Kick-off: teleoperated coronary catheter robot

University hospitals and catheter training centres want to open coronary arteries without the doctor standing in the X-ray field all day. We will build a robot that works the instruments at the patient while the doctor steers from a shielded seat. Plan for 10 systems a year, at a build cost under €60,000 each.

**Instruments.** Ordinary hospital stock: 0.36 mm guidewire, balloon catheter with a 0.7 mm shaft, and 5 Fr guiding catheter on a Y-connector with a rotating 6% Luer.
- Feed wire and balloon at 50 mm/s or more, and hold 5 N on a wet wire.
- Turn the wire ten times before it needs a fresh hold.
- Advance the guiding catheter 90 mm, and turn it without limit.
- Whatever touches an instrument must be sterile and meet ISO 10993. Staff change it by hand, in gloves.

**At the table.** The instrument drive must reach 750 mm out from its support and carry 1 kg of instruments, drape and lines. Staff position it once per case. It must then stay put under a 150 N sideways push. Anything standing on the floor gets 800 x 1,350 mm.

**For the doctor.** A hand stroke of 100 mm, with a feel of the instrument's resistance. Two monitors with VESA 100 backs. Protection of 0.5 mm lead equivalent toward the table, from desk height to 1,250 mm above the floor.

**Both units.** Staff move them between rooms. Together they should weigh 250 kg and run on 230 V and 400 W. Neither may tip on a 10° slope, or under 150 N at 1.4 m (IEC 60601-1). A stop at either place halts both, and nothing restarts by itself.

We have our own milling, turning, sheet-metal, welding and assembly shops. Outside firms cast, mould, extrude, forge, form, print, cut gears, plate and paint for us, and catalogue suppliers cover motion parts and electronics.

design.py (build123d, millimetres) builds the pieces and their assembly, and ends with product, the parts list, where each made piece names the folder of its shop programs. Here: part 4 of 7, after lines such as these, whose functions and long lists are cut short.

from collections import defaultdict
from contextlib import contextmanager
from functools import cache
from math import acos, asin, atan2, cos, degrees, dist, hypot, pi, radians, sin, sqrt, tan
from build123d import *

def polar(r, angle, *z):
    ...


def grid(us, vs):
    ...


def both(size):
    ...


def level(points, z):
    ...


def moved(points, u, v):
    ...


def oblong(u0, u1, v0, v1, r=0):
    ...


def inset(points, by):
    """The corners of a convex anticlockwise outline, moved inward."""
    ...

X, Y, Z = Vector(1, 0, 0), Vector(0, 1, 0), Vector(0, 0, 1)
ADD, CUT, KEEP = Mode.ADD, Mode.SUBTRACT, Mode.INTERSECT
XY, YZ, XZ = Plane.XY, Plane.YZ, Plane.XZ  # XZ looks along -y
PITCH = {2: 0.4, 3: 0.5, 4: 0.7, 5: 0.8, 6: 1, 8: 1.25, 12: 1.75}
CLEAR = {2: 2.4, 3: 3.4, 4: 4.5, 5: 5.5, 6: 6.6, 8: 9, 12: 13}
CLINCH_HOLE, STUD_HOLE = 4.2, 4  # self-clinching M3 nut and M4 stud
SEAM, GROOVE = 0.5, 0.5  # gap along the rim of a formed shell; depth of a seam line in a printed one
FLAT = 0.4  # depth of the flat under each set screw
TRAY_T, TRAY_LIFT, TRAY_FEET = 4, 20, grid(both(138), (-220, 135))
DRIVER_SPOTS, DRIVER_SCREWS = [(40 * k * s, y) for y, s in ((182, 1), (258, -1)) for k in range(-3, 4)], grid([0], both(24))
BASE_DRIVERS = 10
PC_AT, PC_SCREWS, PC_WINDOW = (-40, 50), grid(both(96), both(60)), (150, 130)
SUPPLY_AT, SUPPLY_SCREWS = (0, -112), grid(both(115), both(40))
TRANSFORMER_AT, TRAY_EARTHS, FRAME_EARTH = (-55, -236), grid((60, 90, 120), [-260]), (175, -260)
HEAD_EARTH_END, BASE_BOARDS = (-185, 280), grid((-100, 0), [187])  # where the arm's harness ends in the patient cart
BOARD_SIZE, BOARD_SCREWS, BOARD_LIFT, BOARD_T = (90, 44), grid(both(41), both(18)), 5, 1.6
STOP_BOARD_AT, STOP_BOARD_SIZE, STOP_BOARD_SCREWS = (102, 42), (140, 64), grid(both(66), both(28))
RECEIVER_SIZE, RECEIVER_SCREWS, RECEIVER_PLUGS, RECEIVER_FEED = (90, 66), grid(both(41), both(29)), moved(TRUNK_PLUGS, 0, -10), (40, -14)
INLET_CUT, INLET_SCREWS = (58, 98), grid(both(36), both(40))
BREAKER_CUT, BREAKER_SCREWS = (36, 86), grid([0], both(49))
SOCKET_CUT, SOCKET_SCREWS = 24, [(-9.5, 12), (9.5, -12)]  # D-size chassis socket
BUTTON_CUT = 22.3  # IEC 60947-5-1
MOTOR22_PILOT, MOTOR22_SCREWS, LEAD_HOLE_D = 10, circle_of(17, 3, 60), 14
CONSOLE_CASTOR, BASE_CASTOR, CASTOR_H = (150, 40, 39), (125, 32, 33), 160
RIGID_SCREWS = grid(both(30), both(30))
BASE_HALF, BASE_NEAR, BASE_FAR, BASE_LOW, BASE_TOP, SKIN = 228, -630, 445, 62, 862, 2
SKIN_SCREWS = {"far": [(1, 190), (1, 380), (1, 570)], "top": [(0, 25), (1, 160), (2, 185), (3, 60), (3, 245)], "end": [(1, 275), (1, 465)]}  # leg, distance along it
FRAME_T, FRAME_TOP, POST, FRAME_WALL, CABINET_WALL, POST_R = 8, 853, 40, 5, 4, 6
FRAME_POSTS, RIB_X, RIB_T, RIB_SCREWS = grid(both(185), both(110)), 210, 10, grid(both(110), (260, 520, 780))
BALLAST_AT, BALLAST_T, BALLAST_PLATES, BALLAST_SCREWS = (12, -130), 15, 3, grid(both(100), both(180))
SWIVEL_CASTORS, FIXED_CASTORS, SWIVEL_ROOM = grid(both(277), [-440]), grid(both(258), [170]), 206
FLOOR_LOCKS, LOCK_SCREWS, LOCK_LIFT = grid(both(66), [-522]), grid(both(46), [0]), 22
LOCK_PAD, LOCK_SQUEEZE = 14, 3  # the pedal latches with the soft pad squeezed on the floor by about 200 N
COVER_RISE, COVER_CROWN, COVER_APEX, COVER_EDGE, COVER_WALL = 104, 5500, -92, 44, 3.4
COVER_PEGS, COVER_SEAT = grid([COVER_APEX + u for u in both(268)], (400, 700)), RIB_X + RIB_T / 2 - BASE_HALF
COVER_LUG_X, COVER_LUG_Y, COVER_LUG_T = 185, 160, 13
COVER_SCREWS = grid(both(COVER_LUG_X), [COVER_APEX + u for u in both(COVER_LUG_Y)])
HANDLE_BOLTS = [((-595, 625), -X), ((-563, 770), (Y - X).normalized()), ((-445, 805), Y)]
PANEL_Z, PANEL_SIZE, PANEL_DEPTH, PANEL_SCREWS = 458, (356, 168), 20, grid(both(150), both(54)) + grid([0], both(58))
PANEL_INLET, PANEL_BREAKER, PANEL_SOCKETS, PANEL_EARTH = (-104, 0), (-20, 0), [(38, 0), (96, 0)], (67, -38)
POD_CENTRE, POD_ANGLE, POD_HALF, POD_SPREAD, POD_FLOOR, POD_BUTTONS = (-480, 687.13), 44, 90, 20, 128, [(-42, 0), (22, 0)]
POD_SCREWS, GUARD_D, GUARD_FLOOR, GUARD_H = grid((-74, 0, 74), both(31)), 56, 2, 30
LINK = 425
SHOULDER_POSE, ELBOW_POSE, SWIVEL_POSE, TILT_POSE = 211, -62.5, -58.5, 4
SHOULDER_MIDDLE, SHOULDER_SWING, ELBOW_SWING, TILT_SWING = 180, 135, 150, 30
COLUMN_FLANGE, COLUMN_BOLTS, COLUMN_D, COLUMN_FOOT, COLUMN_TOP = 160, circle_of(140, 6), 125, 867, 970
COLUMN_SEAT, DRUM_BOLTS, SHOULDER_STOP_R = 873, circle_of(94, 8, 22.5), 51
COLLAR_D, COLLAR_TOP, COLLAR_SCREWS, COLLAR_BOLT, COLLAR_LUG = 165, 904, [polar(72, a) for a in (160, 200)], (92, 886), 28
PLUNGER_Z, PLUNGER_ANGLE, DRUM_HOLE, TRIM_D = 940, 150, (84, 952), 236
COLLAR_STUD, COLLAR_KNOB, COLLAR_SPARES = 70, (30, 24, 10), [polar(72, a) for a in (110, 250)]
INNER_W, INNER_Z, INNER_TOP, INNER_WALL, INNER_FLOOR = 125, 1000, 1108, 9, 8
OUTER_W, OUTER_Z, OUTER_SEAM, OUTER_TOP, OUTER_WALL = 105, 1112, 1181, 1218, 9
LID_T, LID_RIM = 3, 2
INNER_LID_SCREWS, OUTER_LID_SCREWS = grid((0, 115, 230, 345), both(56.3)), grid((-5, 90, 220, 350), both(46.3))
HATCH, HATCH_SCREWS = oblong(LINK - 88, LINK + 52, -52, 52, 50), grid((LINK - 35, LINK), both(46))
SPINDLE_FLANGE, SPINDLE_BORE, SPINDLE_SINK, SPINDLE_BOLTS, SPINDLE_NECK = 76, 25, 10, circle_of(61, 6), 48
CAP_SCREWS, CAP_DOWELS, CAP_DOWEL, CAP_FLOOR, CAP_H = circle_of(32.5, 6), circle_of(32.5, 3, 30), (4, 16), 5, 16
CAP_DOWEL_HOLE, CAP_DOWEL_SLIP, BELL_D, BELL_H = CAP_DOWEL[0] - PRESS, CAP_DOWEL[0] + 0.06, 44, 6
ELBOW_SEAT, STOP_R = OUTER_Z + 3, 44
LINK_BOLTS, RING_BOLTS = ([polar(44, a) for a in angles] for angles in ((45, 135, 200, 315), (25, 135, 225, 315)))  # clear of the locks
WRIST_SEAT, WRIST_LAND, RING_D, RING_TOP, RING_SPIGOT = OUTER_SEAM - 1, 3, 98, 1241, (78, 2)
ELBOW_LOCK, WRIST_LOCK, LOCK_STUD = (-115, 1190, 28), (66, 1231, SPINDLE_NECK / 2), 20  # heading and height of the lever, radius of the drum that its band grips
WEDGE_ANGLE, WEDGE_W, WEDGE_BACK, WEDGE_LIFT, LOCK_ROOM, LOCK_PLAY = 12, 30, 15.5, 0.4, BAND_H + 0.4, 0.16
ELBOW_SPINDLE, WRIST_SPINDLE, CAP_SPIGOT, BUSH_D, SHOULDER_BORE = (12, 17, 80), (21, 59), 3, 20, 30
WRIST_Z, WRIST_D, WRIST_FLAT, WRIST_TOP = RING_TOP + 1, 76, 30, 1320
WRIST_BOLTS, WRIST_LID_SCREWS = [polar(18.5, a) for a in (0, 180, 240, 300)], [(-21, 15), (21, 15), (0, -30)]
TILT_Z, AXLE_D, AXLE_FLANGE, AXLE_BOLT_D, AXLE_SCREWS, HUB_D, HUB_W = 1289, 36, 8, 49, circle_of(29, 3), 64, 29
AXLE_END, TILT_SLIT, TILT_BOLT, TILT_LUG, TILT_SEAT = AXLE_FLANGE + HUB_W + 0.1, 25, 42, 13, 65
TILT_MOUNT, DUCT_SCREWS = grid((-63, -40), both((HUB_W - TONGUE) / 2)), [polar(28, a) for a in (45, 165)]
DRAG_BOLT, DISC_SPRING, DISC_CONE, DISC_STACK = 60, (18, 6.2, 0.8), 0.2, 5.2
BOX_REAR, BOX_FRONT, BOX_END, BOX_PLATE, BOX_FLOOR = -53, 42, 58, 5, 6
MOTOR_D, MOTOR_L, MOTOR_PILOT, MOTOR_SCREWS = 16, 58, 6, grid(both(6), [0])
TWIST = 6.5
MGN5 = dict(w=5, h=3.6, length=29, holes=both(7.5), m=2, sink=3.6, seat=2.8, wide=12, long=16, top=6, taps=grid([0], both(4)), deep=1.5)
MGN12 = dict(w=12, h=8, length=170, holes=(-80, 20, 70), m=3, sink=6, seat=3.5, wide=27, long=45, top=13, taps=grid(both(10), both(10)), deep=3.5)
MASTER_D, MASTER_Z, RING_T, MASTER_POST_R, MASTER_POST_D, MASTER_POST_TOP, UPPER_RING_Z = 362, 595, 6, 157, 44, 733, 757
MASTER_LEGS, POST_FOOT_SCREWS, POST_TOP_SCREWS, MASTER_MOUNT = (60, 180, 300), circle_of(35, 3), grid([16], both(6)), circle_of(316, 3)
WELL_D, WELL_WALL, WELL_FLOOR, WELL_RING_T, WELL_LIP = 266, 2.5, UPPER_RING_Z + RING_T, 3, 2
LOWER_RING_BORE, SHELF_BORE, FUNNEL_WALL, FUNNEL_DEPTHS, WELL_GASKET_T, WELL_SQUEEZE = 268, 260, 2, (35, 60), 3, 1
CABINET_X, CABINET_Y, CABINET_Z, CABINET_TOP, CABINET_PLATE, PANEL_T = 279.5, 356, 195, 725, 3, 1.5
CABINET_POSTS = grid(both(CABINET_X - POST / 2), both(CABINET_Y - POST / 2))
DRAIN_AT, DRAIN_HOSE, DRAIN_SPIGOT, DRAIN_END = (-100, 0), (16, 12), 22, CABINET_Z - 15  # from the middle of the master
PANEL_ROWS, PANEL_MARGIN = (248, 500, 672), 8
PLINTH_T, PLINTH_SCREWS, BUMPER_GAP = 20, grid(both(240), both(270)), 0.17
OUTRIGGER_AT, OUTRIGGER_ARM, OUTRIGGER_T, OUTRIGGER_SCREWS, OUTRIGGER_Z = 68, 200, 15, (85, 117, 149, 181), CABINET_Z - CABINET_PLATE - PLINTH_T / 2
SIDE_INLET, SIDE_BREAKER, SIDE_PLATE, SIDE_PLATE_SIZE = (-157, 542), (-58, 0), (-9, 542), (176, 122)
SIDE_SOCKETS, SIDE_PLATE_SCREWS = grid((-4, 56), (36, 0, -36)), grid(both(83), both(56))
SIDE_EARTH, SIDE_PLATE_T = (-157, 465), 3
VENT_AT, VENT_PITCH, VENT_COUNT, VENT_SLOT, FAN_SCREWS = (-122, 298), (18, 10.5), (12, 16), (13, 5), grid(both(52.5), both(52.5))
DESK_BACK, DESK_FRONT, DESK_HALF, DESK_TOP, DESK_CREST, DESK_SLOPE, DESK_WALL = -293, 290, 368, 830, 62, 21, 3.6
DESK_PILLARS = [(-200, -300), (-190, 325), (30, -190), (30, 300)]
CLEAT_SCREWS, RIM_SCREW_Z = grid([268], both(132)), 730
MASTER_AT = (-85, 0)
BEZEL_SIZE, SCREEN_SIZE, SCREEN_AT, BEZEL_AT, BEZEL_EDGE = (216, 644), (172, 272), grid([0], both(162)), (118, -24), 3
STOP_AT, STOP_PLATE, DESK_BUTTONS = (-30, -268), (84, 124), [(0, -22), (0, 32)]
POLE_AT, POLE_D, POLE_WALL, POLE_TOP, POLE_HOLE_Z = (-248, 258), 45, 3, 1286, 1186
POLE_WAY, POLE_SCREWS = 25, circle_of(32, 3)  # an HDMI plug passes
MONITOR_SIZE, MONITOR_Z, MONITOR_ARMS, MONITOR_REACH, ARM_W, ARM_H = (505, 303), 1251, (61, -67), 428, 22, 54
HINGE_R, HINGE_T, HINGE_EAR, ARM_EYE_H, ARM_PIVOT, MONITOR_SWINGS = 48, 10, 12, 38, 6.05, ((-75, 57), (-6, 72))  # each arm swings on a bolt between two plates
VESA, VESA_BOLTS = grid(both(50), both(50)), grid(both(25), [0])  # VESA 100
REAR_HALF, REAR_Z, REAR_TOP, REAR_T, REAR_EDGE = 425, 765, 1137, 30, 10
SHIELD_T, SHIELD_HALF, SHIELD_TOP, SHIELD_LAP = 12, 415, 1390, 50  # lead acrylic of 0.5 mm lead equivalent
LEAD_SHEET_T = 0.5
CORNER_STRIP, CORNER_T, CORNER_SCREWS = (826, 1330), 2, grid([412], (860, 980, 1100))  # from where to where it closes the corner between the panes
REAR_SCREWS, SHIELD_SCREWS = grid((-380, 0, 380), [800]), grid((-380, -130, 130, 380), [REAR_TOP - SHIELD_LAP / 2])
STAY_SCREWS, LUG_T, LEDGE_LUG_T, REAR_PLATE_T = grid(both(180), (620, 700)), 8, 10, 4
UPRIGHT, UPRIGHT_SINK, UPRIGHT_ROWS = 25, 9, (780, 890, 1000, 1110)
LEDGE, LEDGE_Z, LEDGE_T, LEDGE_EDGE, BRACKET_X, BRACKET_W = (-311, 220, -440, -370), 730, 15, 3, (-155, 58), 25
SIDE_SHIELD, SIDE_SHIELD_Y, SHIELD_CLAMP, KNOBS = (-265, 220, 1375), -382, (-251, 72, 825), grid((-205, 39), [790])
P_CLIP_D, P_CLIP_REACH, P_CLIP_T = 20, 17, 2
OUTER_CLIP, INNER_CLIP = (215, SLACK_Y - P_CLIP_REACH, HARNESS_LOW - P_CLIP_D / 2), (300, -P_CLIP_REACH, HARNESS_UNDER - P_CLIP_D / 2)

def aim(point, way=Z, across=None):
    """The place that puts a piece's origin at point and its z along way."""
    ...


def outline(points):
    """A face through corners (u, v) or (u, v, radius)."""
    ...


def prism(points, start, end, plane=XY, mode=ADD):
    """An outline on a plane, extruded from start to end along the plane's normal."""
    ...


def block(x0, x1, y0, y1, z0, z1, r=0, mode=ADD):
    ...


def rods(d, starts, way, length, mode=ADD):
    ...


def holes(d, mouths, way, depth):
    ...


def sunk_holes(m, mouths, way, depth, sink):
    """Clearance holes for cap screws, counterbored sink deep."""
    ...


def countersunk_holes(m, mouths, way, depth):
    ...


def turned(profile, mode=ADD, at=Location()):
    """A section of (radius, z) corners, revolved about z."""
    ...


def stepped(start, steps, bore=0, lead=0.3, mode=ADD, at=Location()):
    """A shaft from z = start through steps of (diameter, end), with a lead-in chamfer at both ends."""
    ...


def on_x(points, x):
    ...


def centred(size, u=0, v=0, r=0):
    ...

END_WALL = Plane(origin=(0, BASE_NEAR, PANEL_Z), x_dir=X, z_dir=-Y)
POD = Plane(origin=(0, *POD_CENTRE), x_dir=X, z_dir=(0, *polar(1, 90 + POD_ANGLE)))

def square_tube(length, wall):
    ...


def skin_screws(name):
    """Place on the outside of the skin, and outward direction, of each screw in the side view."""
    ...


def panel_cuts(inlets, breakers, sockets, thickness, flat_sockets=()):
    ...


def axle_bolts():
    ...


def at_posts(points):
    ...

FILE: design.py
def make_drip_funnel():
    """Hangs in the shelf under the whole of that bore, holds 2 litres, and drains past the electrics to the floor"""
    rim, low = (MASTER_Z - depth for depth in FUNNEL_DEPTHS)
    with BuildPart() as p:
        rods(LOWER_RING_BORE - 1, [(0, 0, MASTER_Z)], Z, FUNNEL_WALL)
        for wall, mode in ((0, ADD), (FUNNEL_WALL, CUT)):
            d, spigot = SHELF_BORE - 1 - 2 * wall, DRAIN_HOSE[1] + 0.5 - 2 * wall
            with BuildSketch(XY.offset(rim + wall)):
                Circle(d / 2)
            with BuildSketch(XY.offset(low + wall)):
                with Locations(DRAIN_AT):
                    Circle(spigot / 2)
            loft(ruled=True, mode=mode)
            rods(d, [(0, 0, rim + wall)], Z, MASTER_Z - rim, mode)
            rods(spigot, [(*DRAIN_AT, low + wall)], -Z, DRAIN_SPIGOT + wall, mode)
    return p.part


def make_drain_hose():
    with BuildPart() as p:
        stepped(DRAIN_END, [(DRAIN_HOSE[0], MASTER_Z - FUNNEL_DEPTHS[1] - 2)], DRAIN_HOSE[1], lead=0)
    return p.part


# ---------------------------------------------------------------- console

SLOPE = Plane(origin=(DESK_CREST, 0, DESK_TOP)).rotated((0, DESK_SLOPE, 0))
BEZEL = Plane(origin=SLOPE.from_local_coords((*BEZEL_AT, 0)), x_dir=SLOPE.x_dir, z_dir=SLOPE.z_dir)
RIM_WAY = X.rotate(Axis.Y, -3)
RIM_SCREWS = [Vector(DESK_FRONT - (RIM_SCREW_Z - CABINET_TOP) * tan(radians(3)), y, RIM_SCREW_Z) for _, y in CLEAT_SCREWS]
CABINET_PLAN = oblong(*both(CABINET_X), *both(CABINET_Y), 6)
DESK_HOLES = [(WELL_D + 1, MASTER_AT), (POLE_D + 2, POLE_AT), *grid([38], moved(DESK_BUTTONS, *STOP_AT))]
SCREEN_WINDOWS = [inset(centred(SCREEN_SIZE, *spot, 1), -9) for spot in SCREEN_AT]


def make_cabinet_floor():
    with BuildPart() as p:
        prism(CABINET_PLAN, -CABINET_PLATE, 0)
        holes(CLEAR[6], level(PLINTH_SCREWS + TRAY_FEET, 0), -Z, CABINET_PLATE)
        holes(4, [(*FRAME_EARTH, 0)], -Z, CABINET_PLATE)
        holes(DRAIN_HOSE[0] + 0.5, level(moved([DRAIN_AT], *MASTER_AT), 0), -Z, CABINET_PLATE)
        for k in range(-10, 11):  # air inlet
            prism(centred((50, 8), 185, 20 * k, 3), -CABINET_PLATE, 0, mode=CUT)
    return p.part


def make_cabinet_post():
    with BuildPart() as p:
        add(square_tube(CABINET_TOP - CABINET_PLATE - CABINET_Z, CABINET_WALL))
        for way in (X, Y):
            holes(4, [way * (POST / 2) + Z * (z - CABINET_Z) for z in PANEL_ROWS], -way, CABINET_WALL)
    return p.part


def make_stay_lug():
    with BuildPart() as p:
        block(-15, 15, MASTER_Z, CABINET_TOP - CABINET_PLATE, -LUG_T, 0)
        holes(6, [(0, z, 0) for _, z in STAY_SCREWS[:2]], -Z, LUG_T)
    return p.part


def make_ledge_lug():
    """Takes the side shield's load past the thin panel into the frame"""
    with BuildPart() as p:
        block(*both(BRACKET_W / 2), MASTER_Z, CABINET_TOP - CABINET_PLATE, -LEDGE_LUG_T, 0)
        holes(CLEAR[5], [(0, z, 0) for _, z in bracket_screws()[:2]], -Z, LEDGE_LUG_T)
    return p.part


def make_cabinet_shelf():
    with BuildPart() as p:
        prism(inset(CABINET_PLAN, 3), -CABINET_PLATE, 0)
        for x, y in CABINET_POSTS:
            prism(centred((POST + 10, POST + 10), x + 5 * x / abs(x), y + 5 * y / abs(y), 4), -CABINET_PLATE, 0, mode=CUT)
        holes(SHELF_BORE, [(*MASTER_AT, 0)], -Z, CABINET_PLATE)
        for window in (oblong(125, 240, -290, 290, 15), oblong(-200, 90, 205, 320, 15), oblong(-200, 90, -320, -205, 15)):
            prism(window, -CABINET_PLATE, 0, mode=CUT)
        holes(MASTER_POST_D, level(moved(at_posts([(0, 0)]), *MASTER_AT), 0), -Z, CABINET_PLATE)
        holes(CLEAR[5], level(moved(MASTER_MOUNT, *MASTER_AT), 0), -Z, CABINET_PLATE)
        holes(POLE_WAY - 1.5, [(*POLE_AT, 0)], -Z, CABINET_PLATE)
        holes(CLEAR[4], level(moved(POLE_SCREWS, *POLE_AT), 0), -Z, CABINET_PLATE)
    return p.part


def make_cabinet_top():
    with BuildPart() as p:
        prism(CABINET_PLAN, -CABINET_PLATE, 0)
        holes(MASTER_D + 6, [(*MASTER_AT, 0)], -Z, CABINET_PLATE)
        block(125, 250, -300, 300, -CABINET_PLATE, 0, 15, CUT)
        block(-170, 5, 205, 310, -CABINET_PLATE, 0, 15, CUT)
        holes(40, level(moved(DESK_BUTTONS, *STOP_AT), 0), -Z, CABINET_PLATE)
        holes(POLE_D + 0.4, [(*POLE_AT, 0)], -Z, CABINET_PLATE)
        holes(CLEAR[6], level(DESK_PILLARS, 0), -Z, CABINET_PLATE)
        holes(CLEAR[3], level(CLEAT_SCREWS, 0), -Z, CABINET_PLATE)
    return p.part


def make_plinth():
    x, y = CABINET_X - OUTRIGGER_T, CABINET_Y - OUTRIGGER_T
    with BuildPart() as p:
        block(*both(x), *both(y), *both(PLINTH_T / 2), 8)
        block(*both(x - 45), *both(y - 45), *both(PLINTH_T / 2), 25, CUT)
        holes(6, level(PLINTH_SCREWS, PLINTH_T / 2), -Z, PLINTH_T)
        for sx, sy in grid(both(1), both(1)):
            holes(6, [(sx * x, sy * (CABINET_Y - u), 0) for u in OUTRIGGER_SCREWS], X * -sx, 16)
            holes(6, [(sx * (CABINET_X - u), sy * y, 0) for u in OUTRIGGER_SCREWS], Y * -sy, 16)
    return p.part


def outrigger_plan():
    """Origin at the cabinet's corner."""
    arm, t, c = OUTRIGGER_ARM, OUTRIGGER_T, OUTRIGGER_AT
    half = [(-t, -arm), (3, -arm), (3, -55, 12), (c + 58, c, 41)]
    return [(-t, -t, 7)] + half + [(v, u, *r) for u, v, *r in half[::-1]]


def make_outrigger():
    with BuildPart() as p:
        prism(outrigger_plan(), CASTOR_H, CABINET_Z - CABINET_PLATE)
        holes(12, [(OUTRIGGER_AT, OUTRIGGER_AT, CASTOR_H)], Z, 28)
        countersunk_holes(6, [(3, -u, OUTRIGGER_Z) for u in OUTRIGGER_SCREWS], -X, OUTRIGGER_T + 3)
        countersunk_holes(6, [(-u, 3, OUTRIGGER_Z) for u in OUTRIGGER_SCREWS], -Y, OUTRIGGER_T + 3)
    return p.part


def make_bumper():
    with BuildPart() as p:
        turned([(0, CASTOR_H), (76, CASTOR_H, 3), (76, CASTOR_H + 12, 6), (46, CASTOR_H + 29, 6), (0, CASTOR_H + 29)], at=Pos(OUTRIGGER_AT, OUTRIGGER_AT, 0))
        prism(Face(outline(outrigger_plan()).outer_wire().offset_2d(BUMPER_GAP)), CASTOR_H, CABINET_Z, mode=CUT)
        prism([(-60, -60), (135, -60), (-60, 135)], CASTOR_H, CABINET_Z, mode=CUT)
    return p.part


def panel_screws(half):
    return grid(both(half - POST / 2), PANEL_ROWS)


def cabinet_panel(half):
    """Seen from outside; its outer face is z = 0."""
    block(*both(half - PANEL_MARGIN), CABINET_Z - CABINET_PLATE, CABINET_TOP - SEAM, -PANEL_T, 0, 2)
    holes(CLEAR[4] + 0.5, level(panel_screws(half), 0), -Z, PANEL_T)


def make_front_panel():
    """Of steel, to weigh against the rear shield."""
    with BuildPart() as p:
        cabinet_panel(CABINET_Y)
    return p.part


def make_back_panel():
    with BuildPart() as p:
        cabinet_panel(CABINET_Y)
        holes(7, level(STAY_SCREWS, 0), -Z, PANEL_T)
    return p.part


def make_right_panel():
    with BuildPart() as p:
        cabinet_panel(CABINET_X)
    return p.part


def bracket_screws():
    return grid(BRACKET_X, (LEDGE_Z - 42, LEDGE_Z - 18))


def clinch_nuts():
    return moved(INLET_SCREWS, *SIDE_INLET) + moved(SIDE_PLATE_SCREWS, *SIDE_PLATE)


def make_left_panel():
    with BuildPart() as p:
        cabinet_panel(CABINET_X)
        prism(centred(INLET_CUT, *SIDE_INLET, 2), -PANEL_T, 0, mode=CUT)
        prism(inset(centred(SIDE_PLATE_SIZE, *SIDE_PLATE, 20), 7), -PANEL_T, 0, mode=CUT)
        holes(CLINCH_HOLE, level(clinch_nuts(), 0), -Z, PANEL_T)
        holes(STUD_HOLE, [(*SIDE_EARTH, 0)], -Z, PANEL_T)
        holes(CLEAR[5], level(bracket_screws(), 0), -Z, PANEL_T)
        holes(CLEAR[3], level(moved(FAN_SCREWS, *VENT_AT), 0), -Z, PANEL_T)
        with BuildSketch():
            with Locations(VENT_AT), GridLocations(*VENT_PITCH, *VENT_COUNT):
                SlotOverall(*VENT_SLOT)
        extrude(amount=-PANEL_T, mode=CUT)
    return p.part


def make_socket_plate():
    with BuildPart() as p:
        prism(centred(SIDE_PLATE_SIZE, r=4), -SIDE_PLATE_T, 0)
        panel_cuts([], [SIDE_BREAKER], SIDE_SOCKETS[4:], SIDE_PLATE_T, SIDE_SOCKETS[:4])
        holes(CLEAR[3], level(SIDE_PLATE_SCREWS, 0), -Z, SIDE_PLATE_T)
    return p.part


def make_fan():
    with BuildPart() as p:
        block(-60, 60, -60, 60, -25, 0, 6)
        holes(115, [(0, 0, 0)], -Z, 25)
        rods(42, [(0, 0, -2)], -Z, 23)
        with Locations((0, 0, -13)), PolarLocations(39, 7):
            Box(39, 22, 1.5, rotation=(40, 0, 0))
        holes(3, level(FAN_SCREWS, 0), -Z, 8)
    return p.part


def desk_body(wall):
    with BuildPart(mode=Mode.PRIVATE) as p:
        extrude(XY.offset(CABINET_TOP) * outline(inset(oblong(DESK_BACK, DESK_FRONT, *both(DESK_HALF), 22), wall)), DESK_TOP - CABINET_TOP - wall, taper=3)
        prism(oblong(-100, 400, -400, 400), -wall, 200, SLOPE, CUT)
        fillet([e for e in p.edges() if e.bounding_box().size.Y > 600 and abs(e.center().X - DESK_CREST) < 3], 30 - wall)
        fillet([e for e in p.edges() if e.bounding_box().min.Z > CABINET_TOP + 1 and not (abs(e.center().Y) < 1 and abs(e.center().X) < 200)], 9 - wall)
    return p.part


def make_desk():
    with BuildPart() as p:
        add(desk_body(0))
        add(desk_body(DESK_WALL), mode=CUT)
        for d, spot in DESK_HOLES:
            holes(d, [(*spot, DESK_TOP)], -Z, 10)
        for window in SCREEN_WINDOWS:
            prism(window, -5, 1, BEZEL, CUT)
        holes(CLEAR[3], RIM_SCREWS, -RIM_WAY, DESK_WALL + 1)
    return p.part


def make_desk_cleat():
    front, x = DESK_FRONT - DESK_WALL, CLEAT_SCREWS[0][0]
    with BuildPart() as p:
        prism([(x - 6, CABINET_TOP), (front, CABINET_TOP), (front - 10 * tan(radians(3)), CABINET_TOP + 10), (x - 6, CABINET_TOP + 10)], -12, 12, XZ)
        holes(2.3, [(x, 0, CABINET_TOP)], Z, 10)
        holes(2.3, [(RIM_SCREWS[0].X, 0, RIM_SCREW_Z)], -RIM_WAY, 13)
    return p.part


def make_desk_pillar():
    with BuildPart() as p:
        stepped(0, [(30, DESK_TOP - DESK_WALL - CABINET_TOP)], lead=0.5)
        holes(6, [(0, 0, 0)], Z, 20)
    return p.part


def make_well():
    r, foot = WELL_D / 2, WELL_FLOOR + WELL_GASKET_T - WELL_SQUEEZE
    with BuildPart() as p:
        turned([(r - WELL_WALL, foot), (r, foot), (r, DESK_TOP), (r + 9, DESK_TOP), (r + 9, DESK_TOP + 1), (r + 7, DESK_TOP + 2.5), (r - 0.5, DESK_TOP + 2.5), (r - WELL_WALL, DESK_TOP + 0.5)])
    return p.part


def make_bezel():
    with BuildPart() as p:
        prism(centred(BEZEL_SIZE, r=22), 0, 6)
        fillet(p.edges().group_by(Axis.Z)[-1], BEZEL_EDGE)
        for spot in SCREEN_AT:
            prism(centred(SCREEN_SIZE, *spot, 4), 0, 6, mode=CUT)
    return p.part


def make_touch_panel():
    with BuildPart() as p:
        prism(inset(centred(SCREEN_SIZE, r=1), -7), -12, 0)
    return p.part


def make_stop_plate():
    with BuildPart() as p:
        prism(centred(STOP_PLATE, r=6), -2, 0)
        holes(BUTTON_CUT, level(DESK_BUTTONS, 0), -Z, 2)
    return p.part


def make_monitor_pole():
    with BuildPart() as p:
        stepped(MASTER_Z + 3, [(POLE_D, POLE_TOP)], POLE_D - 2 * POLE_WALL, lead=0)
        holes(POLE_WAY, [(0, 0, POLE_HOLE_Z)], -X, POLE_D)  # way for the monitors' cables
    return p.part


def make_pole_plug():
    with BuildPart() as p:
        stepped(0, [(POLE_D, 3), (POLE_D - 2 * POLE_WALL - 0.1, 25)], POLE_WAY, 0.5)
        holes(4, level(POLE_SCREWS, 0), Z, 12)
    return p.part


def make_hinge_plate():
    """Two of them, set-screwed on the pole, carry the pivot bolts of both arms."""
    r = POLE_D / 2 + 8.5
    (x0, y0), (x1, y1) = pivots = [polar(HINGE_R, heading) for heading in MONITOR_ARMS]
    with BuildPart() as p:
        prism([(-r, -24, 24), (x1 - 8, y1 - HINGE_EAR, 14), (x1 + HINGE_EAR, y1 - HINGE_EAR, HINGE_EAR), (x0 + HINGE_EAR, y0 + HINGE_EAR, HINGE_EAR), (x0 - 8, y0 + HINGE_EAR, 14),
               (-r, 24, 24)], 0, HINGE_T)
        holes(POLE_D + 0.2, [(0, 0, 0)], Z, HINGE_T)
        holes(ARM_PIVOT, level(pivots, 0), Z, HINGE_T)
        holes(6, [(-r, 0, HINGE_T / 2)], X, 11)
    return p.part


def make_monitor_arm():
    """Origin on the pole. Its eye is stepped down to go between the hinge plates, whose edges stop the steps."""
    end, half = MONITOR_REACH + 45, ARM_W / 2
    with BuildPart() as p:
        prism([(HINGE_R - half, -half, half - 1), (end, -half, 4), (end, half, 4), (HINGE_R - half, half, half - 1)], *both(ARM_H / 2))
        for s in both(1):
            block(0, HINGE_R + HINGE_EAR + 2, -ARM_W, ARM_W, s * ARM_EYE_H / 2, s * ARM_H, mode=CUT)
        holes(ARM_PIVOT, [(HINGE_R, 0, -ARM_H / 2)], Z, ARM_H)
        holes(6, [(MONITOR_REACH + u, -half, 0) for u, _ in VESA_BOLTS], Y, ARM_W)
    return p.part


def make_monitor_plate():
    with BuildPart() as p:
        prism(centred((118, 118), r=8), 0, 6)
        holes(CLEAR[4], level(VESA, 0), Z, 6)
        countersunk_holes(6, level(VESA_BOLTS, 6), -Z, 6)
    return p.part


def make_monitor():
    with BuildPart() as p:
        prism(centred((300, 190), r=20), 0, 16)
        prism(centred(MONITOR_SIZE, r=5), 16, 38)
        prism(centred((477, 270)), 36, 38, mode=CUT)
        holes(4, level(VESA, 0), Z, 8)
    return p.part

def make_rear_panel():
    """Seen from behind; a rebate takes the shield."""
    with BuildPart() as p:
        block(*both(REAR_HALF), REAR_Z, REAR_TOP, -REAR_T, 0, 14)
        fillet(p.edges().group_by(Axis.Z)[0], REAR_EDGE)
        block(*both(SHIELD_HALF + 0.5), REAR_TOP - SHIELD_LAP, REAR_TOP + 20, -SHIELD_T, 0, 7, CUT)
        for s in both(1):  # pockets
            block(s * 12, s * (REAR_HALF - 25), REAR_Z + 60, REAR_TOP - SHIELD_LAP - 20, 6 - REAR_T, 0, 12, CUT)
        holes(6, level(REAR_SCREWS, 0), -Z, 18)
        holes(6, level(SHIELD_SCREWS, -SHIELD_T), -Z, 16)
    return p.part


def make_lead_sheet():
    """Clamped between rear panel and rear plate, it laps the shield above"""
    with BuildPart() as p:
        block(*both(REAR_HALF), REAR_Z, REAR_TOP, 0, LEAD_SHEET_T, 14)
        holes(8, level(REAR_SCREWS + SHIELD_SCREWS, 0), Z, LEAD_SHEET_T)
    return p.part


def upright_screws():
    return grid([u for u, _ in STAY_SCREWS[::2]], UPRIGHT_ROWS)


def make_rear_upright():
    """Two carry the shield from the stays' bolts up to its pane: 150 N at the top are 104 N m, or 30 MPa at the upper bolt"""
    with BuildPart() as p:
        prism(centred((UPRIGHT, UPRIGHT)), STAY_SCREWS[0][1] - 18, UPRIGHT_ROWS[-1] + 18)
        sunk_holes(6, [(0, -UPRIGHT / 2, z) for _, z in STAY_SCREWS[:2]], Y, UPRIGHT, UPRIGHT_SINK)
        holes(5, [(0, UPRIGHT / 2, z) for z in UPRIGHT_ROWS], -Y, 15)
    return p.part


def make_rear_plate():
    leg, low = STAY_SCREWS[-1][0], STAY_SCREWS[0][1] - 20
    side = [(leg - 35, REAR_Z, 20), (leg - 35, low, 6), (leg + 35, low, 6), (leg + 35, REAR_Z, 20), (REAR_HALF, REAR_Z, 14), (REAR_HALF, REAR_TOP, 14)]
    with BuildPart() as p:
        prism(side + [(-u, v, r) for u, v, r in side[::-1]], 0, REAR_PLATE_T)
        holes(CLEAR[6], level(REAR_SCREWS + SHIELD_SCREWS + STAY_SCREWS, 0), Z, REAR_PLATE_T)
        countersunk_holes(5, level(upright_screws(), 0), Z, REAR_PLATE_T)
        holes(3, level(CORNER_SCREWS, 0), Z, REAR_PLATE_T)
    return p.part


STAY_DEPTH = REAR_T + LEAD_SHEET_T + 1 - DESK_BACK - CABINET_X - PANEL_T


def make_rear_stay():
    with BuildPart() as p:
        block(-15, 15, STAY_SCREWS[0][1] - 18, STAY_SCREWS[1][1] + 18, 0, STAY_DEPTH, 3)
        holes(CLEAR[6], [(0, z, 0) for _, z in STAY_SCREWS[:2]], Z, STAY_DEPTH)
    return p.part


def make_rear_shield():
    low = REAR_TOP - SHIELD_LAP
    with BuildPart() as p:
        prism([(-SHIELD_HALF, low, 8), (SHIELD_HALF, low, 8), (SHIELD_HALF, SHIELD_TOP, 40), (-SHIELD_HALF, SHIELD_TOP, 40)], -SHIELD_T, 0)
        holes(12, level(SHIELD_SCREWS, 0), -Z, SHIELD_T)
    return p.part


def make_corner_strip():
    """A lead-lined angle round the rear plate's edge, which laps both panes and the lead sheet"""
    (low, high), inside, back = CORNER_STRIP, REAR_HALF + 2, REAR_PLATE_T + CORNER_T
    with BuildPart() as p:
        prism([(inside - 29, REAR_PLATE_T), (inside, REAR_PLATE_T, 2), (inside, -85), (inside + CORNER_T, -85), (inside + CORNER_T, back, 2 + CORNER_T), (inside - 29, back)], -high, -low, XZ)
        holes(CLEAR[3], level(CORNER_SCREWS, back), -Z, CORNER_T)
    return p.part


def make_side_shield():
    (x0, x1, top), low = SIDE_SHIELD, LEDGE_Z + LEDGE_T
    with BuildPart() as p:
        prism([(x0, low, 8), (x1, low, 8), (x1, top, 40), (x0, top, 40)], 0, SHIELD_T)
        holes(12, level(KNOBS, 0), Z, SHIELD_T)
    return p.part


def make_shield_clamp():
    with BuildPart() as p:
        block(*SHIELD_CLAMP[:2], LEDGE_Z + LEDGE_T + 0.5, SHIELD_CLAMP[2], 0, 8, 6)
        holes(CLEAR[8], level(KNOBS, 0), Z, 8)
    return p.part


def cheek_screws():
    return grid((-230, -90, 10), [SIDE_SHIELD_Y + 6])


def make_shield_cheek():
    with BuildPart() as p:
        block(*SHIELD_CLAMP[:2], LEDGE_Z + LEDGE_T, SHIELD_CLAMP[2], -12, 0, 6)
        holes(8, level(KNOBS, 0), -Z, 12)
        holes(5, [(x, LEDGE_Z + LEDGE_T, -6) for x, _ in cheek_screws()], Y, 14)
    return p.part


def ledge_screws():
    return grid(BRACKET_X, (-430, -412))


def make_shield_ledge():
    with BuildPart() as p:
        block(*LEDGE, 0, LEDGE_T, 6)
        fillet(p.edges().group_by(Axis.Z)[-1], LEDGE_EDGE)
        holes(CLEAR[5], level(cheek_screws(), 0), Z, LEDGE_T)
        countersunk_holes(4, level(ledge_screws(), LEDGE_T), -Z, LEDGE_T)
    return p.part


def make_ledge_bracket():
    wall = -CABINET_Y - PANEL_T
    with BuildPart() as p:
        prism([(-436, LEDGE_Z - 50, 2), (wall, LEDGE_Z - 50), (wall, CABINET_TOP - 1), (-372, CABINET_TOP - 1, 5), (-378, LEDGE_Z), (-436, LEDGE_Z)], *both(BRACKET_W / 2), YZ)
        prism(oblong(-424, wall - 18, LEDGE_Z - 41, LEDGE_Z - 17, 5), *both(BRACKET_W), YZ, CUT)
        holes(5, [(0, wall, z) for _, z in bracket_screws()[:2]], -Y, 14)
        holes(4, [(0, y, LEDGE_Z) for _, y in ledge_screws()[:2]], -Z, 13)
        holes(CLEAR[4], on_x(grid([-430], (LEDGE_Z - 44, LEDGE_Z - 22)), BRACKET_W / 2), -X, BRACKET_W)
    return p.part


def make_shield_knob():
    with BuildPart() as p:
        stepped(-30, [(8, 0), (22, 9), (50, 25)], lead=1.5)
    return p.part


# ---------------------------------------------------------------- bookkeeping of the assembly

places, bodies, steps = defaultdict(list), defaultdict(list, ground=[]), [[]]
joins, joints, stops, loops, couples, drives, cables, tools = [], [], [], [], [], [], [], []
marks = {}  # frames that cables start from or end at


def copies(piece, shape):
    return [Compound.cast(shape.wrapped.Moved(place.wrapped)) for place in places[piece]]


def made(folder, material, finish, **more):
    return {"folder": folder, "material": material, "finish": finish, **more}


def bought(name, finish=None, grams=None, threads=None, **more):
    return {k: v for k, v in {"bought": name, "finish": finish, "grams": grams, "threads": threads, **more}.items() if v}


def tapped(m, mouths, way, depth, male=False, pitch=None):
    return [{"male": male, "d": m, "pitch": pitch or PITCH[m], "from": list(p), "to": list(Vector(p) + way * depth)} for p in mouths]


def join(how, one, *others):
    joins.extend([one, other, how] for other in others)


class Frame:
    """Local coordinates on one body. Pieces are put in the order of assembly."""

    def __init__(self, place=Location(), body="ground"):
        self.place, self.body = place, body

    def at(self, place):
        return Frame(self.place * place, self.body)

    def point(self, p):
        return [round(v, 5) for v in (self.place * Pos(*p)).position]

    def way(self, v):
        return [round(v, 8) for v in (self.place * Pos(*v)).position - self.place.position]

    def add(self, piece, place=Location()):
        places[piece].append(self.place * place)
        bodies[self.body].append(f"{piece}-{len(places[piece])}")
        return bodies[self.body][-1]

    def step(self, names, way, travel):
        """Fits copies from one direction, or along a list of moves."""
        how = {"path": [self.way(move) for move in way]} if isinstance(way, list) else {"from": self.way(way), "travel": travel}
        steps[-1].append({"put": list(names), **(how if any("put" in step for step in steps[-1]) else {})})
        return names

    def put(self, piece, place=Location(), way=Z, travel=60):
        return self.step([self.add(piece, place)], way, travel)[0]

    def put_all(self, piece, spots, way=Z, travel=60):
        return self.step([self.add(piece, place) for place in spots], way, travel)

    def screws(self, kind, m, length, heads, way):
        """Screws whose heads bear at the given points and look along way."""
        return self.put_all(f"{kind} screw M{m}x{length}", [aim(p, way) for p in heads], way, length + 10)

    def bearing(self, size, place, shaft, seat, way, travel=30):
        """Presses a bearing into seat, or with none lets it float; its inner ring, which is returned, goes with the shaft's body."""
        outer = self.add(f"Bearing {size} outer ring", place)
        inner = Frame(self.place, shaft.body).add(f"Bearing {size} inner ring", place)
        self.step([outer, inner], way, travel)
        if seat:
            join("press", outer, seat)
        return inner

    def joint(self, kind, name, at, axis, span=None, **more):
        joints.append({"name": name, "type": kind, "on": self.body, "moves": name, "at": self.point(at), "axis": self.way(axis), **more})
        if span:
            joints[-1]["range"] = [round(v, 3) for v in span]
        return Frame(self.place, name)

    def run(self, *points):
        """Corners of a cable that are tied to this body."""
        return [(self.body, Vector(self.point(p))) for p in points]

    @contextmanager
    def group(self, name, way=Z, travel=100):
        """What is put inside is built aside, then fitted as one."""
        steps.append([])
        yield
        built = steps.pop()
        steps[-1].append({"group": name, "steps": built})
        self.step([f"@{name}"], way, travel)


def joint_of(frame):
    return next(j for j in joints if j["name"] == frame.body)


def couple(follower, driver, ratio, *between, **more):
    couples.append({"follows": follower.body, "drive": driver.body, **({"ratio": ratio} if ratio else {}), "between": list(between), **more})


def drive(frame, motor, rated, peak, speed, **more):
    drives.append({"joint": frame.body, "by": list(motor), "rated": rated, "peak": peak, "speed": speed, **more})


def end_stops(frame, low, high=None):
    stops.extend({"joint": frame.body, "at": at, "between": list(pair)} for at, pair in zip(joint_of(frame)["range"], (low, high or low)))


def cable(d, corners, finish="black rubber", bend=3.3, radii=None):
    """A cable along straight runs; bend is the radius at its corners, in diameters, but for those whose number is in radii."""
    ways = [(b - a).normalized() for (_, a), (_, b) in zip(corners, corners[1:])]
    through = [(*corners[0], ways[0])]
    for k, ((body, p), a, b) in enumerate(zip(corners[1:], ways, ways[1:]), 1):
        back = (radii or {}).get(k, bend * d) * tan(radians(a.get_angle(b)) / 2)
        through += [(body, p - a * back, a), (body, p + b * back, b)] if back > 0.05 else [(body, p, a)]
    through.append((*corners[-1], ways[-1]))
    cables.append({"d": d, "finish": finish, "through": [[body, [round(v, 3) for v in p], [round(v, 5) for v in way]] for body, p, way in through]})


# ---------------------------------------------------------------- assembly of what both carts share

def castor(frame, cart, number, spot, heading):
    (d, trail, _), kind = {"Base": (BASE_CASTOR, "Base castor"), "Console": (CONSOLE_CASTOR, "Castor")}[cart]
    name, mount = f"{cart.lower()} castor {number}", frame.at(Pos(*spot, 0) * Rot(0, 0, heading))
    fork = mount.joint("hinge", f"{name} swivel", (0, 0, CASTOR_H), Z)
    wheels = fork.joint("hinge", f"{name} wheels", (trail, 0, d / 2), Y)
    mount.step([mount.add(f"{kind} stem"), fork.add(f"{kind} body"), wheels.add(f"{cart} wheels", aim((trail, 0, d / 2), Y))], -Z, 40)


def rigid_castor(frame, number, spot):
    mount, axle = frame.at(Pos(*spot, 0) * Rot(0, 0, 90)), (0, 0, BASE_CASTOR[0] / 2)
    wheels = mount.joint("hinge", f"base castor {number} wheels", axle, Y)
    mount.step([mount.add("Rigid castor body"), wheels.add("Rigid castor wheels", aim(axle, Y))], -Z, 40)
    mount.screws("Cap", 8, 12, level(RIGID_SCREWS, CASTOR_H - 4), -Z)


def motor_22(mount, kind, output, flat):
    """Screws a 22 mm motor under a wall of 5; flat is the way that its shaft's flat looks in the output's frame."""
    motor = mount.step([mount.add(kind), Frame(body=output.body).add(f"{kind} shaft", aim(mount.place.position, mount.way(Z), output.way(flat)))], -Z, 150)
    mount.screws("Cap", 2, 6, level(MOTOR22_SCREWS, 2.5), Z)
    return motor


def circuit_board(frame, piece, screws=BOARD_SCREWS):
    frame.put_all("Board spacer", [Pos(*s, 0) for s in screws], travel=20)
    frame.put(piece, Pos(0, 0, BOARD_LIFT), travel=20)
    frame.screws("Cap", 3, 12, level(screws, BOARD_LIFT + BOARD_T), Z)
    return frame.at(Pos(0, 0, BOARD_LIFT + BOARD_T))


def earth_screws(frame, spots):
    frame.put_all("Earth tag", [Pos(*s, 0) for s in spots], travel=20)
    frame.screws("Button", 4, 6, level(spots, 1), Z)
    return frame


def earth_stud(panel, name, sheet, spot, thickness):
    """A flush stud with a ring terminal, on the inside of a panel that carries mains parts."""
    inside = marks[f"{name} panel earth"] = panel.at(aim((*spot, -thickness), -Z, -Y))
    join("press", inside.put("Earth stud", Pos(0, 0, -thickness), -Z, 20), sheet)
    inside.put("Earth tag", travel=20)
    inside.put("Nut M4", Pos(0, 0, 1), travel=20)


def electronics(floor, name, drivers):
    tray = marks[f"{name} tray"] = floor.at(Pos(0, 0, TRAY_LIFT + TRAY_T))
    floor.put_all("Tray spacer", [Pos(*s, 0) for s in TRAY_FEET], travel=20)
    with tray.group(f"{name} electronics", [Z * 12, Y * -900]):
        tray.put("Electronics tray")
        for piece, spot, screws in (("Computer", PC_AT, PC_SCREWS), ("Power supply", SUPPLY_AT, SUPPLY_SCREWS)):
            tray.put(piece, Pos(*spot, 0))
            tray.screws("Button", 4, 8, level(moved(screws, *spot), 2), Z)
        tray.put("Isolation transformer", Pos(*TRANSFORMER_AT, 0))
        tray.screws("Cap", 6, 75, [(*TRANSFORMER_AT, 60)], Z)
        tray.put("Lock nut M6", aim((*TRANSFORMER_AT, -TRAY_T), -Z), -Z, 20)
        earth_screws(tray, TRAY_EARTHS)
        tray.put_all("Motor driver", [Pos(*spot, 0) for spot in DRIVER_SPOTS[:drivers]])
        tray.screws("Button", 3, 6, level([s for spot in DRIVER_SPOTS[:drivers] for s in moved(DRIVER_SCREWS, *spot)], 2), Z)
        marks[f"{name} stop board"] = circuit_board(tray.at(Pos(*STOP_BOARD_AT, 0) * Rot(0, 0, 90)), "Stop relay board", STOP_BOARD_SCREWS)
    tray.screws("Cap", 6, 35, level(TRAY_FEET, 0), Z)


def panel_unit(panel, name, piece, spot, screws):
    unit = marks[name] = panel.at(Pos(*spot, 0))
    unit.put(piece)
    unit.screws("Button", 3, 6, level(screws, 2), Z)


def stop_and_start(panel, name, spots, thickness):
    panel.put("Stop guard", Pos(*spots[0], 0))
    for piece, spot, seat in zip(("Stop button", "Start button"), spots, (GUARD_FLOOR, 0)):
        button = marks[f"{name} {piece}"] = panel.at(Pos(*spot, seat))
        button.put(piece)
        panel.put("Button nut", Pos(*spot, -thickness - 5), -Z, 40)


# ---------------------------------------------------------------- assembly of the control base

def control_base(base):
    deck = CASTOR_H + FRAME_T
    plate = base.put("Base plate", Pos(0, 0, CASTOR_H))
    posts = base.put_all("Frame post", [Pos(x, y, deck) * Rot(0, 0, 180 * (x < 0)) for x, y in FRAME_POSTS])
    join("weld", plate, *posts)  # MAG fillets
    join("weld", base.put("Column plate", Pos(0, 0, FRAME_TOP)), *posts)
    for k, (spot, heading) in enumerate(zip(SWIVEL_CASTORS, (195, -55))):
        castor(base, "Base", k + 1, spot, heading)
        base.put("Lock nut M12", Pos(*spot, deck), travel=30)
    for k, spot in enumerate(FIXED_CASTORS):
        rigid_castor(base, k + 3, spot)
    for k, spot in enumerate(FLOOR_LOCKS):
        lock = base.at(Pos(*spot, 0))
        foot = lock.joint("slide", f"floor lock {k + 1}", (0, 0, 55), -Z, (0, LOCK_LIFT + LOCK_SQUEEZE))
        joint_of(foot)["holds_by"] = lock.step([lock.add("Floor lock"), foot.add("Floor lock foot"), foot.add("Floor lock pad")], -Z, 30)[:2]
        lock.screws("Cap", 8, 16, level(LOCK_SCREWS, CASTOR_H - 5), -Z)
    ballast = base.at(Pos(*BALLAST_AT, deck))
    marks["base frame earth"] = earth_screws(ballast, [FRAME_EARTH, HEAD_EARTH_END])
    marks["base junctions"] = [circuit_board(base.at(Pos(*spot, deck) * Rot(0, 0, 180)), "Receiver board", RECEIVER_SCREWS) for spot in BASE_BOARDS]
    for k in range(BALLAST_PLATES):
        ballast.put("Ballast plate", Pos(0, 0, k * BALLAST_T), [Z * 60, X * -25, Y * -900])
    ballast.screws("Cap", 8, 55, level(BALLAST_SCREWS, BALLAST_PLATES * BALLAST_T), Z)
    electronics(ballast.at(Pos(0, 0, BALLAST_PLATES * BALLAST_T)), "base", BASE_DRIVERS)
    ribs = []
    for s in both(1):
        ribs.append(base.put("Side rib", aim((s * RIB_X, 0, 0), X, Y), X * s))
        base.screws("Cap", 5, 16, on_x(RIB_SCREWS, s * (RIB_X + RIB_T / 2)), X * s)
    wall, pod = base.at(END_WALL.location), base.at(POD.offset(POD_FLOOR + 2).location)
    with base.group("end skin", -Y, 150):
        end = base.put("End skin")
        join("glue", end, base.put("Switch pod", way=-POD.z_dir), base.put("Pedal recess", way=Y), wall.put("Connector recess", way=-Z))
        pod.put("Switch plate")
        pod.put_all("Tapping screw", [Pos(*s, 0) for s in POD_SCREWS], travel=20)
        stop_and_start(pod, "base", POD_BUTTONS, 5)
        panel = wall.at(Pos(0, 0, 3 - PANEL_DEPTH))
        with panel.group("connector plate"):
            earth_stud(panel, "base", panel.put("Connector plate"), PANEL_EARTH, 3)
        panel.put_all("Tapping screw", [Pos(*s, 0) for s in PANEL_SCREWS])
        panel_unit(panel, "base inlet", "Mains inlet", PANEL_INLET, INLET_SCREWS)
        panel_unit(panel, "base breaker", "Circuit breaker", PANEL_BREAKER, BREAKER_SCREWS)
        for piece, spot in zip(("Stop link socket", "Network socket"), PANEL_SOCKETS):
            panel_unit(panel, f"base {piece}", piece, spot, SOCKET_SCREWS)
    base.put("Far skin", way=Y, travel=200)
    base.put("Top skin", travel=250)
    for name in SKIN_SCREWS:
        for spot, out in skin_screws(name):
            base.screws("Button", 4, 10, [(x, spot.X, spot.Y) for x in both(RIB_X)], Vector(0, out.X, out.Y))
    for s, side, rib in zip(both(1), ("Left", "Right"), ribs):
        handle = base.at(aim((s * RIB_X, 0, 0), X, Y))
        handle.put("Loop handle", way=(Y - X).normalized())
        for spot, way in HANDLE_BOLTS:
            handle.screws("Cap", 5, 50, [(*spot, 0)], -way)
        flank = base.at(aim((s * BASE_HALF, 0, 0), X * s, Y * s))
        with flank.group(f"{side} side cover"):
            cover = flank.put(f"{side} side cover")
            posts = flank.put_all("Cover post", [Pos(s * y, z, 0) * Rot(0, 0, 180 * (s * (y - COVER_APEX) < 0)) for y, z in COVER_PEGS], -Z)
            lugs = flank.put_all("Cover lug", [Pos(s * COVER_APEX + u, CASTOR_H - COVER_LUG_T / 2, 0) * Rot(0, 0, 180 * (u < 0)) for u in both(COVER_LUG_Y)], -Z)
            join("glue", cover, *posts, *lugs, flank.put(f"{side} fender", travel=130))
            studs = flank.put_all("Cover stud", [Pos(s * y, z, COVER_SEAT) for y, z in COVER_PEGS], -Z, 25)
        for stud in studs:
            join("snap", stud, rib)
    base.screws("Cap", 5, 20, level(COVER_SCREWS, CASTOR_H - COVER_LUG_T), -Z)


# ---------------------------------------------------------------- assembly of column and arm

def stop_pin(frame, place, holder, piece="Stop pin"):
    pin = frame.at(place).put(piece, travel=40)
    join("press", pin, holder)
    return pin


def clamp_lever(frame, name, piece, place):
    """A quarter turn of the lever frees the joint; the range ends there, though the thread runs on"""
    lever = frame.at(place).joint("screw", name, (0, 0, 0), Z, (0, 90), pitch=PITCH[8])
    lever.put(piece, travel=80)
    return lever


def back_to_back(low, high):
    """The places of two taper roller bearings, and the side that each goes into its housing from."""
    return [(Pos(0, 0, low), -Z), (aim((0, 0, high), -Z), Z)]


def cups(frame, size, pair, seat):
    """Presses both cups against the shoulder between them."""
    join("press", seat, *[frame.put(f"Bearing {size} outer ring", place, way, 30) for place, way in pair])


def band_lock(frame, piece, sizes, floor):
    angle, _, r = sizes
    lock = frame.at(Rot(0, 0, angle) * Pos(0, 0, floor))
    band = lock.put(piece, travel=30)
    lock.put("Lock shoe", Pos(r, 0, 0), travel=30)
    return band


def spindle_cap(end):
    cap = end.put("Spindle cap")
    end.screws("Cap", 4, 16, level(CAP_SCREWS, CAP_FLOOR), Z)
    join("press", end.put("Bell mouth", Pos(0, 0, CAP_H - BELL_H), travel=20), cap)
    return cap


def harness_clip(frame, spot):
    frame.put("Harness clip", Pos(*spot), travel=100)
    frame.at(Pos(*spot)).screws("Button", 4, 8, [(0, 0, P_CLIP_T)], Z)


def swing(middle, half, pose):
    return (middle - half - pose, middle + half - pose)


def arm(base):
    """Gives the frame of the tilt bracket, at the middle of its seat."""
    inner = base.at(Rot(0, 0, SHOULDER_POSE)).joint("hinge", "shoulder", (0, 0, COLUMN_TOP), Z, swing(SHOULDER_MIDDLE, SHOULDER_SWING, SHOULDER_POSE))
    elbow = inner.at(Pos(LINK, 0, 0))
    outer = elbow.at(Rot(0, 0, ELBOW_POSE)).joint("hinge", "elbow", (0, 0, OUTER_Z), Z, swing(0, ELBOW_SWING, ELBOW_POSE))
    tip = outer.at(Pos(LINK, 0, 0))
    wrist = tip.at(Rot(0, 0, SWIVEL_POSE)).joint("hinge", "swivel", (0, 0, WRIST_Z), Z, swing(0, ELBOW_SWING, SWIVEL_POSE))
    hub_y = WRIST_FLAT + AXLE_FLANGE
    tilt = wrist.at(Pos(0, hub_y, TILT_Z) * Rot(0, TILT_POSE, 0)).joint("hinge", "tilt", (0, HUB_W / 2, 0), Y, (-TILT_POSE, TILT_SWING - TILT_POSE))
    marks.update(inner=inner, outer=outer, wrist=wrist, tilt=tilt)

    # At each joint one cone is pressed onto the spindle and the cups into the housing, on the bench; the second cone slides on last and sets the preload
    pair = back_to_back(COLUMN_SEAT, COLUMN_TOP)
    with base.group("shoulder spindle"):
        shaft = base.put("Shoulder spindle")
        join("press", shaft, base.put("Bearing 32010 inner ring", pair[0][0], travel=120))
        join("press", base.put("Trunk grommet", aim((0, 0, FRAME_TOP - 6), -Z), -Z), shaft)
    base.screws("Cap", 8, 16, level(COLUMN_BOLTS, COLUMN_FOOT - 8.5), Z)
    join("glue", base.put("Column trim", Pos(0, 0, BASE_TOP), travel=150), "Top skin-1")
    pin = stop_pin(base, Pos(*polar(SHOULDER_STOP_R, SHOULDER_MIDDLE, FRAME_TOP)), shaft)
    collar = base.put("Column collar", travel=150)
    base.screws("Cap", 6, 40, level(COLLAR_SCREWS, COLLAR_TOP - 8), Z)
    with inner.group("column", Z, 150):
        drum = inner.put("Column drum")
        cups(inner, 32010, pair, drum)
        inner.at(aim(polar(COLUMN_D / 2, PLUNGER_ANGLE, PLUNGER_Z), polar(1, PLUNGER_ANGLE, 0))).put("Index plunger")
    base.put("Bearing 32010 inner ring", pair[1][0])
    base.put("Shoulder nut", Pos(0, 0, COLUMN_TOP))
    lever = clamp_lever(base, "shoulder lock", "Collar lever", aim((COLLAR_BOLT[0], COLLAR_LUG, COLLAR_BOLT[1]), Y, (0.25, 0, 1)))
    lever.put("Collar knob", aim((0, 0, -COLLAR_STUD), -Z), -Z, 20)
    joint_of(inner)["holds_by"] = [collar, drum]
    end_stops(inner, (pin, drum))
    inner.put("Column head")

    pair = back_to_back(ELBOW_SEAT, OUTER_SEAM)
    with inner.group("inner link"):
        link, shaft = inner.put("Inner link"), elbow.put("Elbow spindle", Pos(0, 0, INNER_TOP - SPINDLE_SINK))
        elbow.screws("Cap", 5, 16, level(SPINDLE_BOLTS, INNER_TOP - SPINDLE_SINK + 6.5), Z)
        join("press", shaft, elbow.put("Bearing 32008 inner ring", pair[0][0], travel=80))
        join("press", shaft, *elbow.put_all("Cap dowel", [Pos(*s, OUTER_SEAM + CAP_FLOOR - 1 - CAP_DOWEL[1]) for s in CAP_DOWELS], travel=20))
        pin = stop_pin(elbow, Pos(STOP_R, 0, INNER_TOP - 15), link)
    inner.screws("Cap", 6, 50, level(DRUM_BOLTS, INNER_Z + INNER_FLOOR), Z)
    harness_clip(inner, INNER_CLIP)
    inner.put("Inner link lid", Pos(0, 0, INNER_TOP))
    inner.screws("Countersunk", 3, 8, level(INNER_LID_SCREWS, INNER_TOP), Z)
    with outer.group("outer link"):
        link = outer.put("Outer link")
        cups(outer, 32008, pair, link)
    elbow.put("Bearing 32008 inner ring", pair[1][0])
    cap = spindle_cap(elbow.at(Pos(0, 0, OUTER_SEAM)))
    end_stops(outer, (pin, link))
    joint_of(outer)["holds_by"] = [band_lock(outer, "Elbow band", ELBOW_LOCK, OUTER_SEAM), cap]
    harness_clip(outer, OUTER_CLIP)

    pair = back_to_back(WRIST_SEAT, WRIST_Z - WRIST_SPINDLE[0])
    with outer.group("outer link top"):
        cups(tip, 32008, pair, outer.put("Outer link top"))
        with wrist.group("wrist spindle", Z, 70):
            shaft = wrist.put("Wrist spindle", aim((0, 0, WRIST_Z), -Z, X))
            join("press", shaft, wrist.put("Bearing 32008 inner ring", pair[1][0], -Z))
        wrist.put("Bearing 32008 inner ring", pair[0][0], -Z)
        spindle_cap(wrist.at(aim((0, 0, WRIST_SEAT), -Z, X)))
        with tip.group("wrist ring", Z, 40):
            pin = stop_pin(tip, Pos(STOP_R, 0, RING_TOP - 11), tip.put("Wrist ring"), "Swivel stop pin")
        joint_of(wrist)["holds_by"] = [band_lock(tip, "Wrist band", WRIST_LOCK, WRIST_Z - LOCK_ROOM), shaft]
    outer.screws("Cap", 4, 40, level(LINK_BOLTS, OUTER_TOP - LID_T - 4.5), Z)
    tip.screws("Cap", 4, 65, level(RING_BOLTS, RING_TOP - 5), Z)
    for frame, name, (angle, z, r), up in ((outer, "elbow lock", ELBOW_LOCK, Z), (tip, "swivel lock", WRIST_LOCK, -Z)):
        clamp_lever(frame, name, "Clamp lever", aim(polar(r + WEDGE_BACK + LOCK_STUD, angle, z), polar(1, angle, 0), up))

    end_stops(wrist, (pin, wrist.put("Wrist post")))
    wrist.screws("Cap", 5, 50, level(WRIST_BOLTS, WRIST_TOP - 38), Z)
    flat = wrist.at(aim((0, WRIST_FLAT, TILT_Z), Y, X))
    axle = flat.put("Tilt axle")
    flat.screws("Cap", 4, 10, level(axle_bolts(), AXLE_FLANGE - 4.5), Z)
    pin = stop_pin(flat, Pos(0, AXLE_BOLT_D / 2, -11), axle)
    hub = tilt.at(XZ.location)
    bracket = hub.put("Tilt bracket", way=-Z)
    end = flat.at(Pos(0, 0, AXLE_END))
    join("press", end.put("Axle washer"), end.put("Axle bush", Pos(0, 0, 3)))
    end.screws("Button", 3, 8, level(AXLE_SCREWS, 3), Z)
    drag, t = hub.at(Rot(0, 0, TILT_SLIT) * aim((DRAG_BOLT, -TILT_LUG, -HUB_W / 2), -Y)), DISC_SPRING[2]
    for k in range(6):
        z = k * t + k // 2 * DISC_CONE
        drag.put("Disc spring", aim((0, 0, z + t + DISC_CONE), -Z) if k // 2 == 1 else Pos(0, 0, z), travel=10)
    drag.screws("Cap", 6, 30, [(0, 0, DISC_STACK)], Z)
    clamp_lever(hub.at(Rot(0, 0, TILT_SLIT)), "tilt lock", "Tilt lever", aim((TILT_BOLT, -TILT_LUG, -HUB_W / 2), -Y, -Z))
    joint_of(tilt)["holds_by"] = [bracket, axle]
    end_stops(tilt, (pin, bracket))
    hub.put("Cable duct", Pos(0, 0, -HUB_W), -Z)
    hub.screws("Cap", 3, 12, level(DUCT_SCREWS, -HUB_W - 7), -Z)
    for frame, piece, place, screws in ((inner, "Elbow hatch", aim((0, 0, INNER_Z), -Z, X), HATCH_SCREWS), (outer, "Outer link lid", Pos(0, 0, OUTER_TOP), OUTER_LID_SCREWS),
                                        (wrist, "Wrist lid", Pos(0, 0, WRIST_TOP + LID_T), WRIST_LID_SCREWS)):
        frame.at(place).put(piece, travel=10)
        frame.at(place).screws("Countersunk", 3, 8, level(screws, 0), Z)
    return tilt.at(Pos(0, HUB_W / 2, TILT_SEAT))


# ---------------------------------------------------------------- assembly of a roller module

def geared(frame, piece, place, screw_z, hub, length, way=-Z, travel=30):
    """Slides a wheel onto its shaft and locks it with its set screw on the flat."""
    wheel = frame.at(place)
    name = wheel.put(piece, way=way, travel=travel)
    wheel.screws("Set", 2, length, [(hub / 2 - FLAT, 0, screw_z)], X)
    return name


def gear_motor(frame, kind, name, place, turn, travel=20):
    """Screws a 16 mm gear motor behind a plate; gives its output's frame and its two copies."""
    mount = marks[name] = frame.at(place)
    output = mount.joint("hinge", name, (0, 0, 0), Z).at(Rot(0, 0, turn))
    motor = mount.step([mount.add(kind), output.add(f"{kind} shaft")], -Z, travel)
    mount.screws("Cap", 2, 6, level(MOTOR_SCREWS, BOX_PLATE - 2.5), Z)
    return output, motor


def guide(frame, kind, g, place, riders):
    """Screws down a rail with its carriages; riders are (frame, place along the rail)."""
    bed = frame.at(place)
    names = bed.step([bed.add(f"{kind} rail")] + [Frame(bed.place, rider.body).add(f"{kind} carriage", Pos(u, 0, 0)) for rider, u in riders], Z, 20)
    if g is MGN5:  # its carriage is pushed aside for each screw
        for u, aside in zip(g["holes"], both(-TWIST)):
            bed.screws("Rail", g["m"], 6, [(u, 0, g["seat"])], Z)
            steps[-1][-1]["aside"] = {names[1]: bed.way(X * aside)}
    else:
        bed.screws("Cap", g["m"], 8 if g is MGN12 else 6, level(grid(g["holes"], [0]), g["seat"]), Z)
    return names
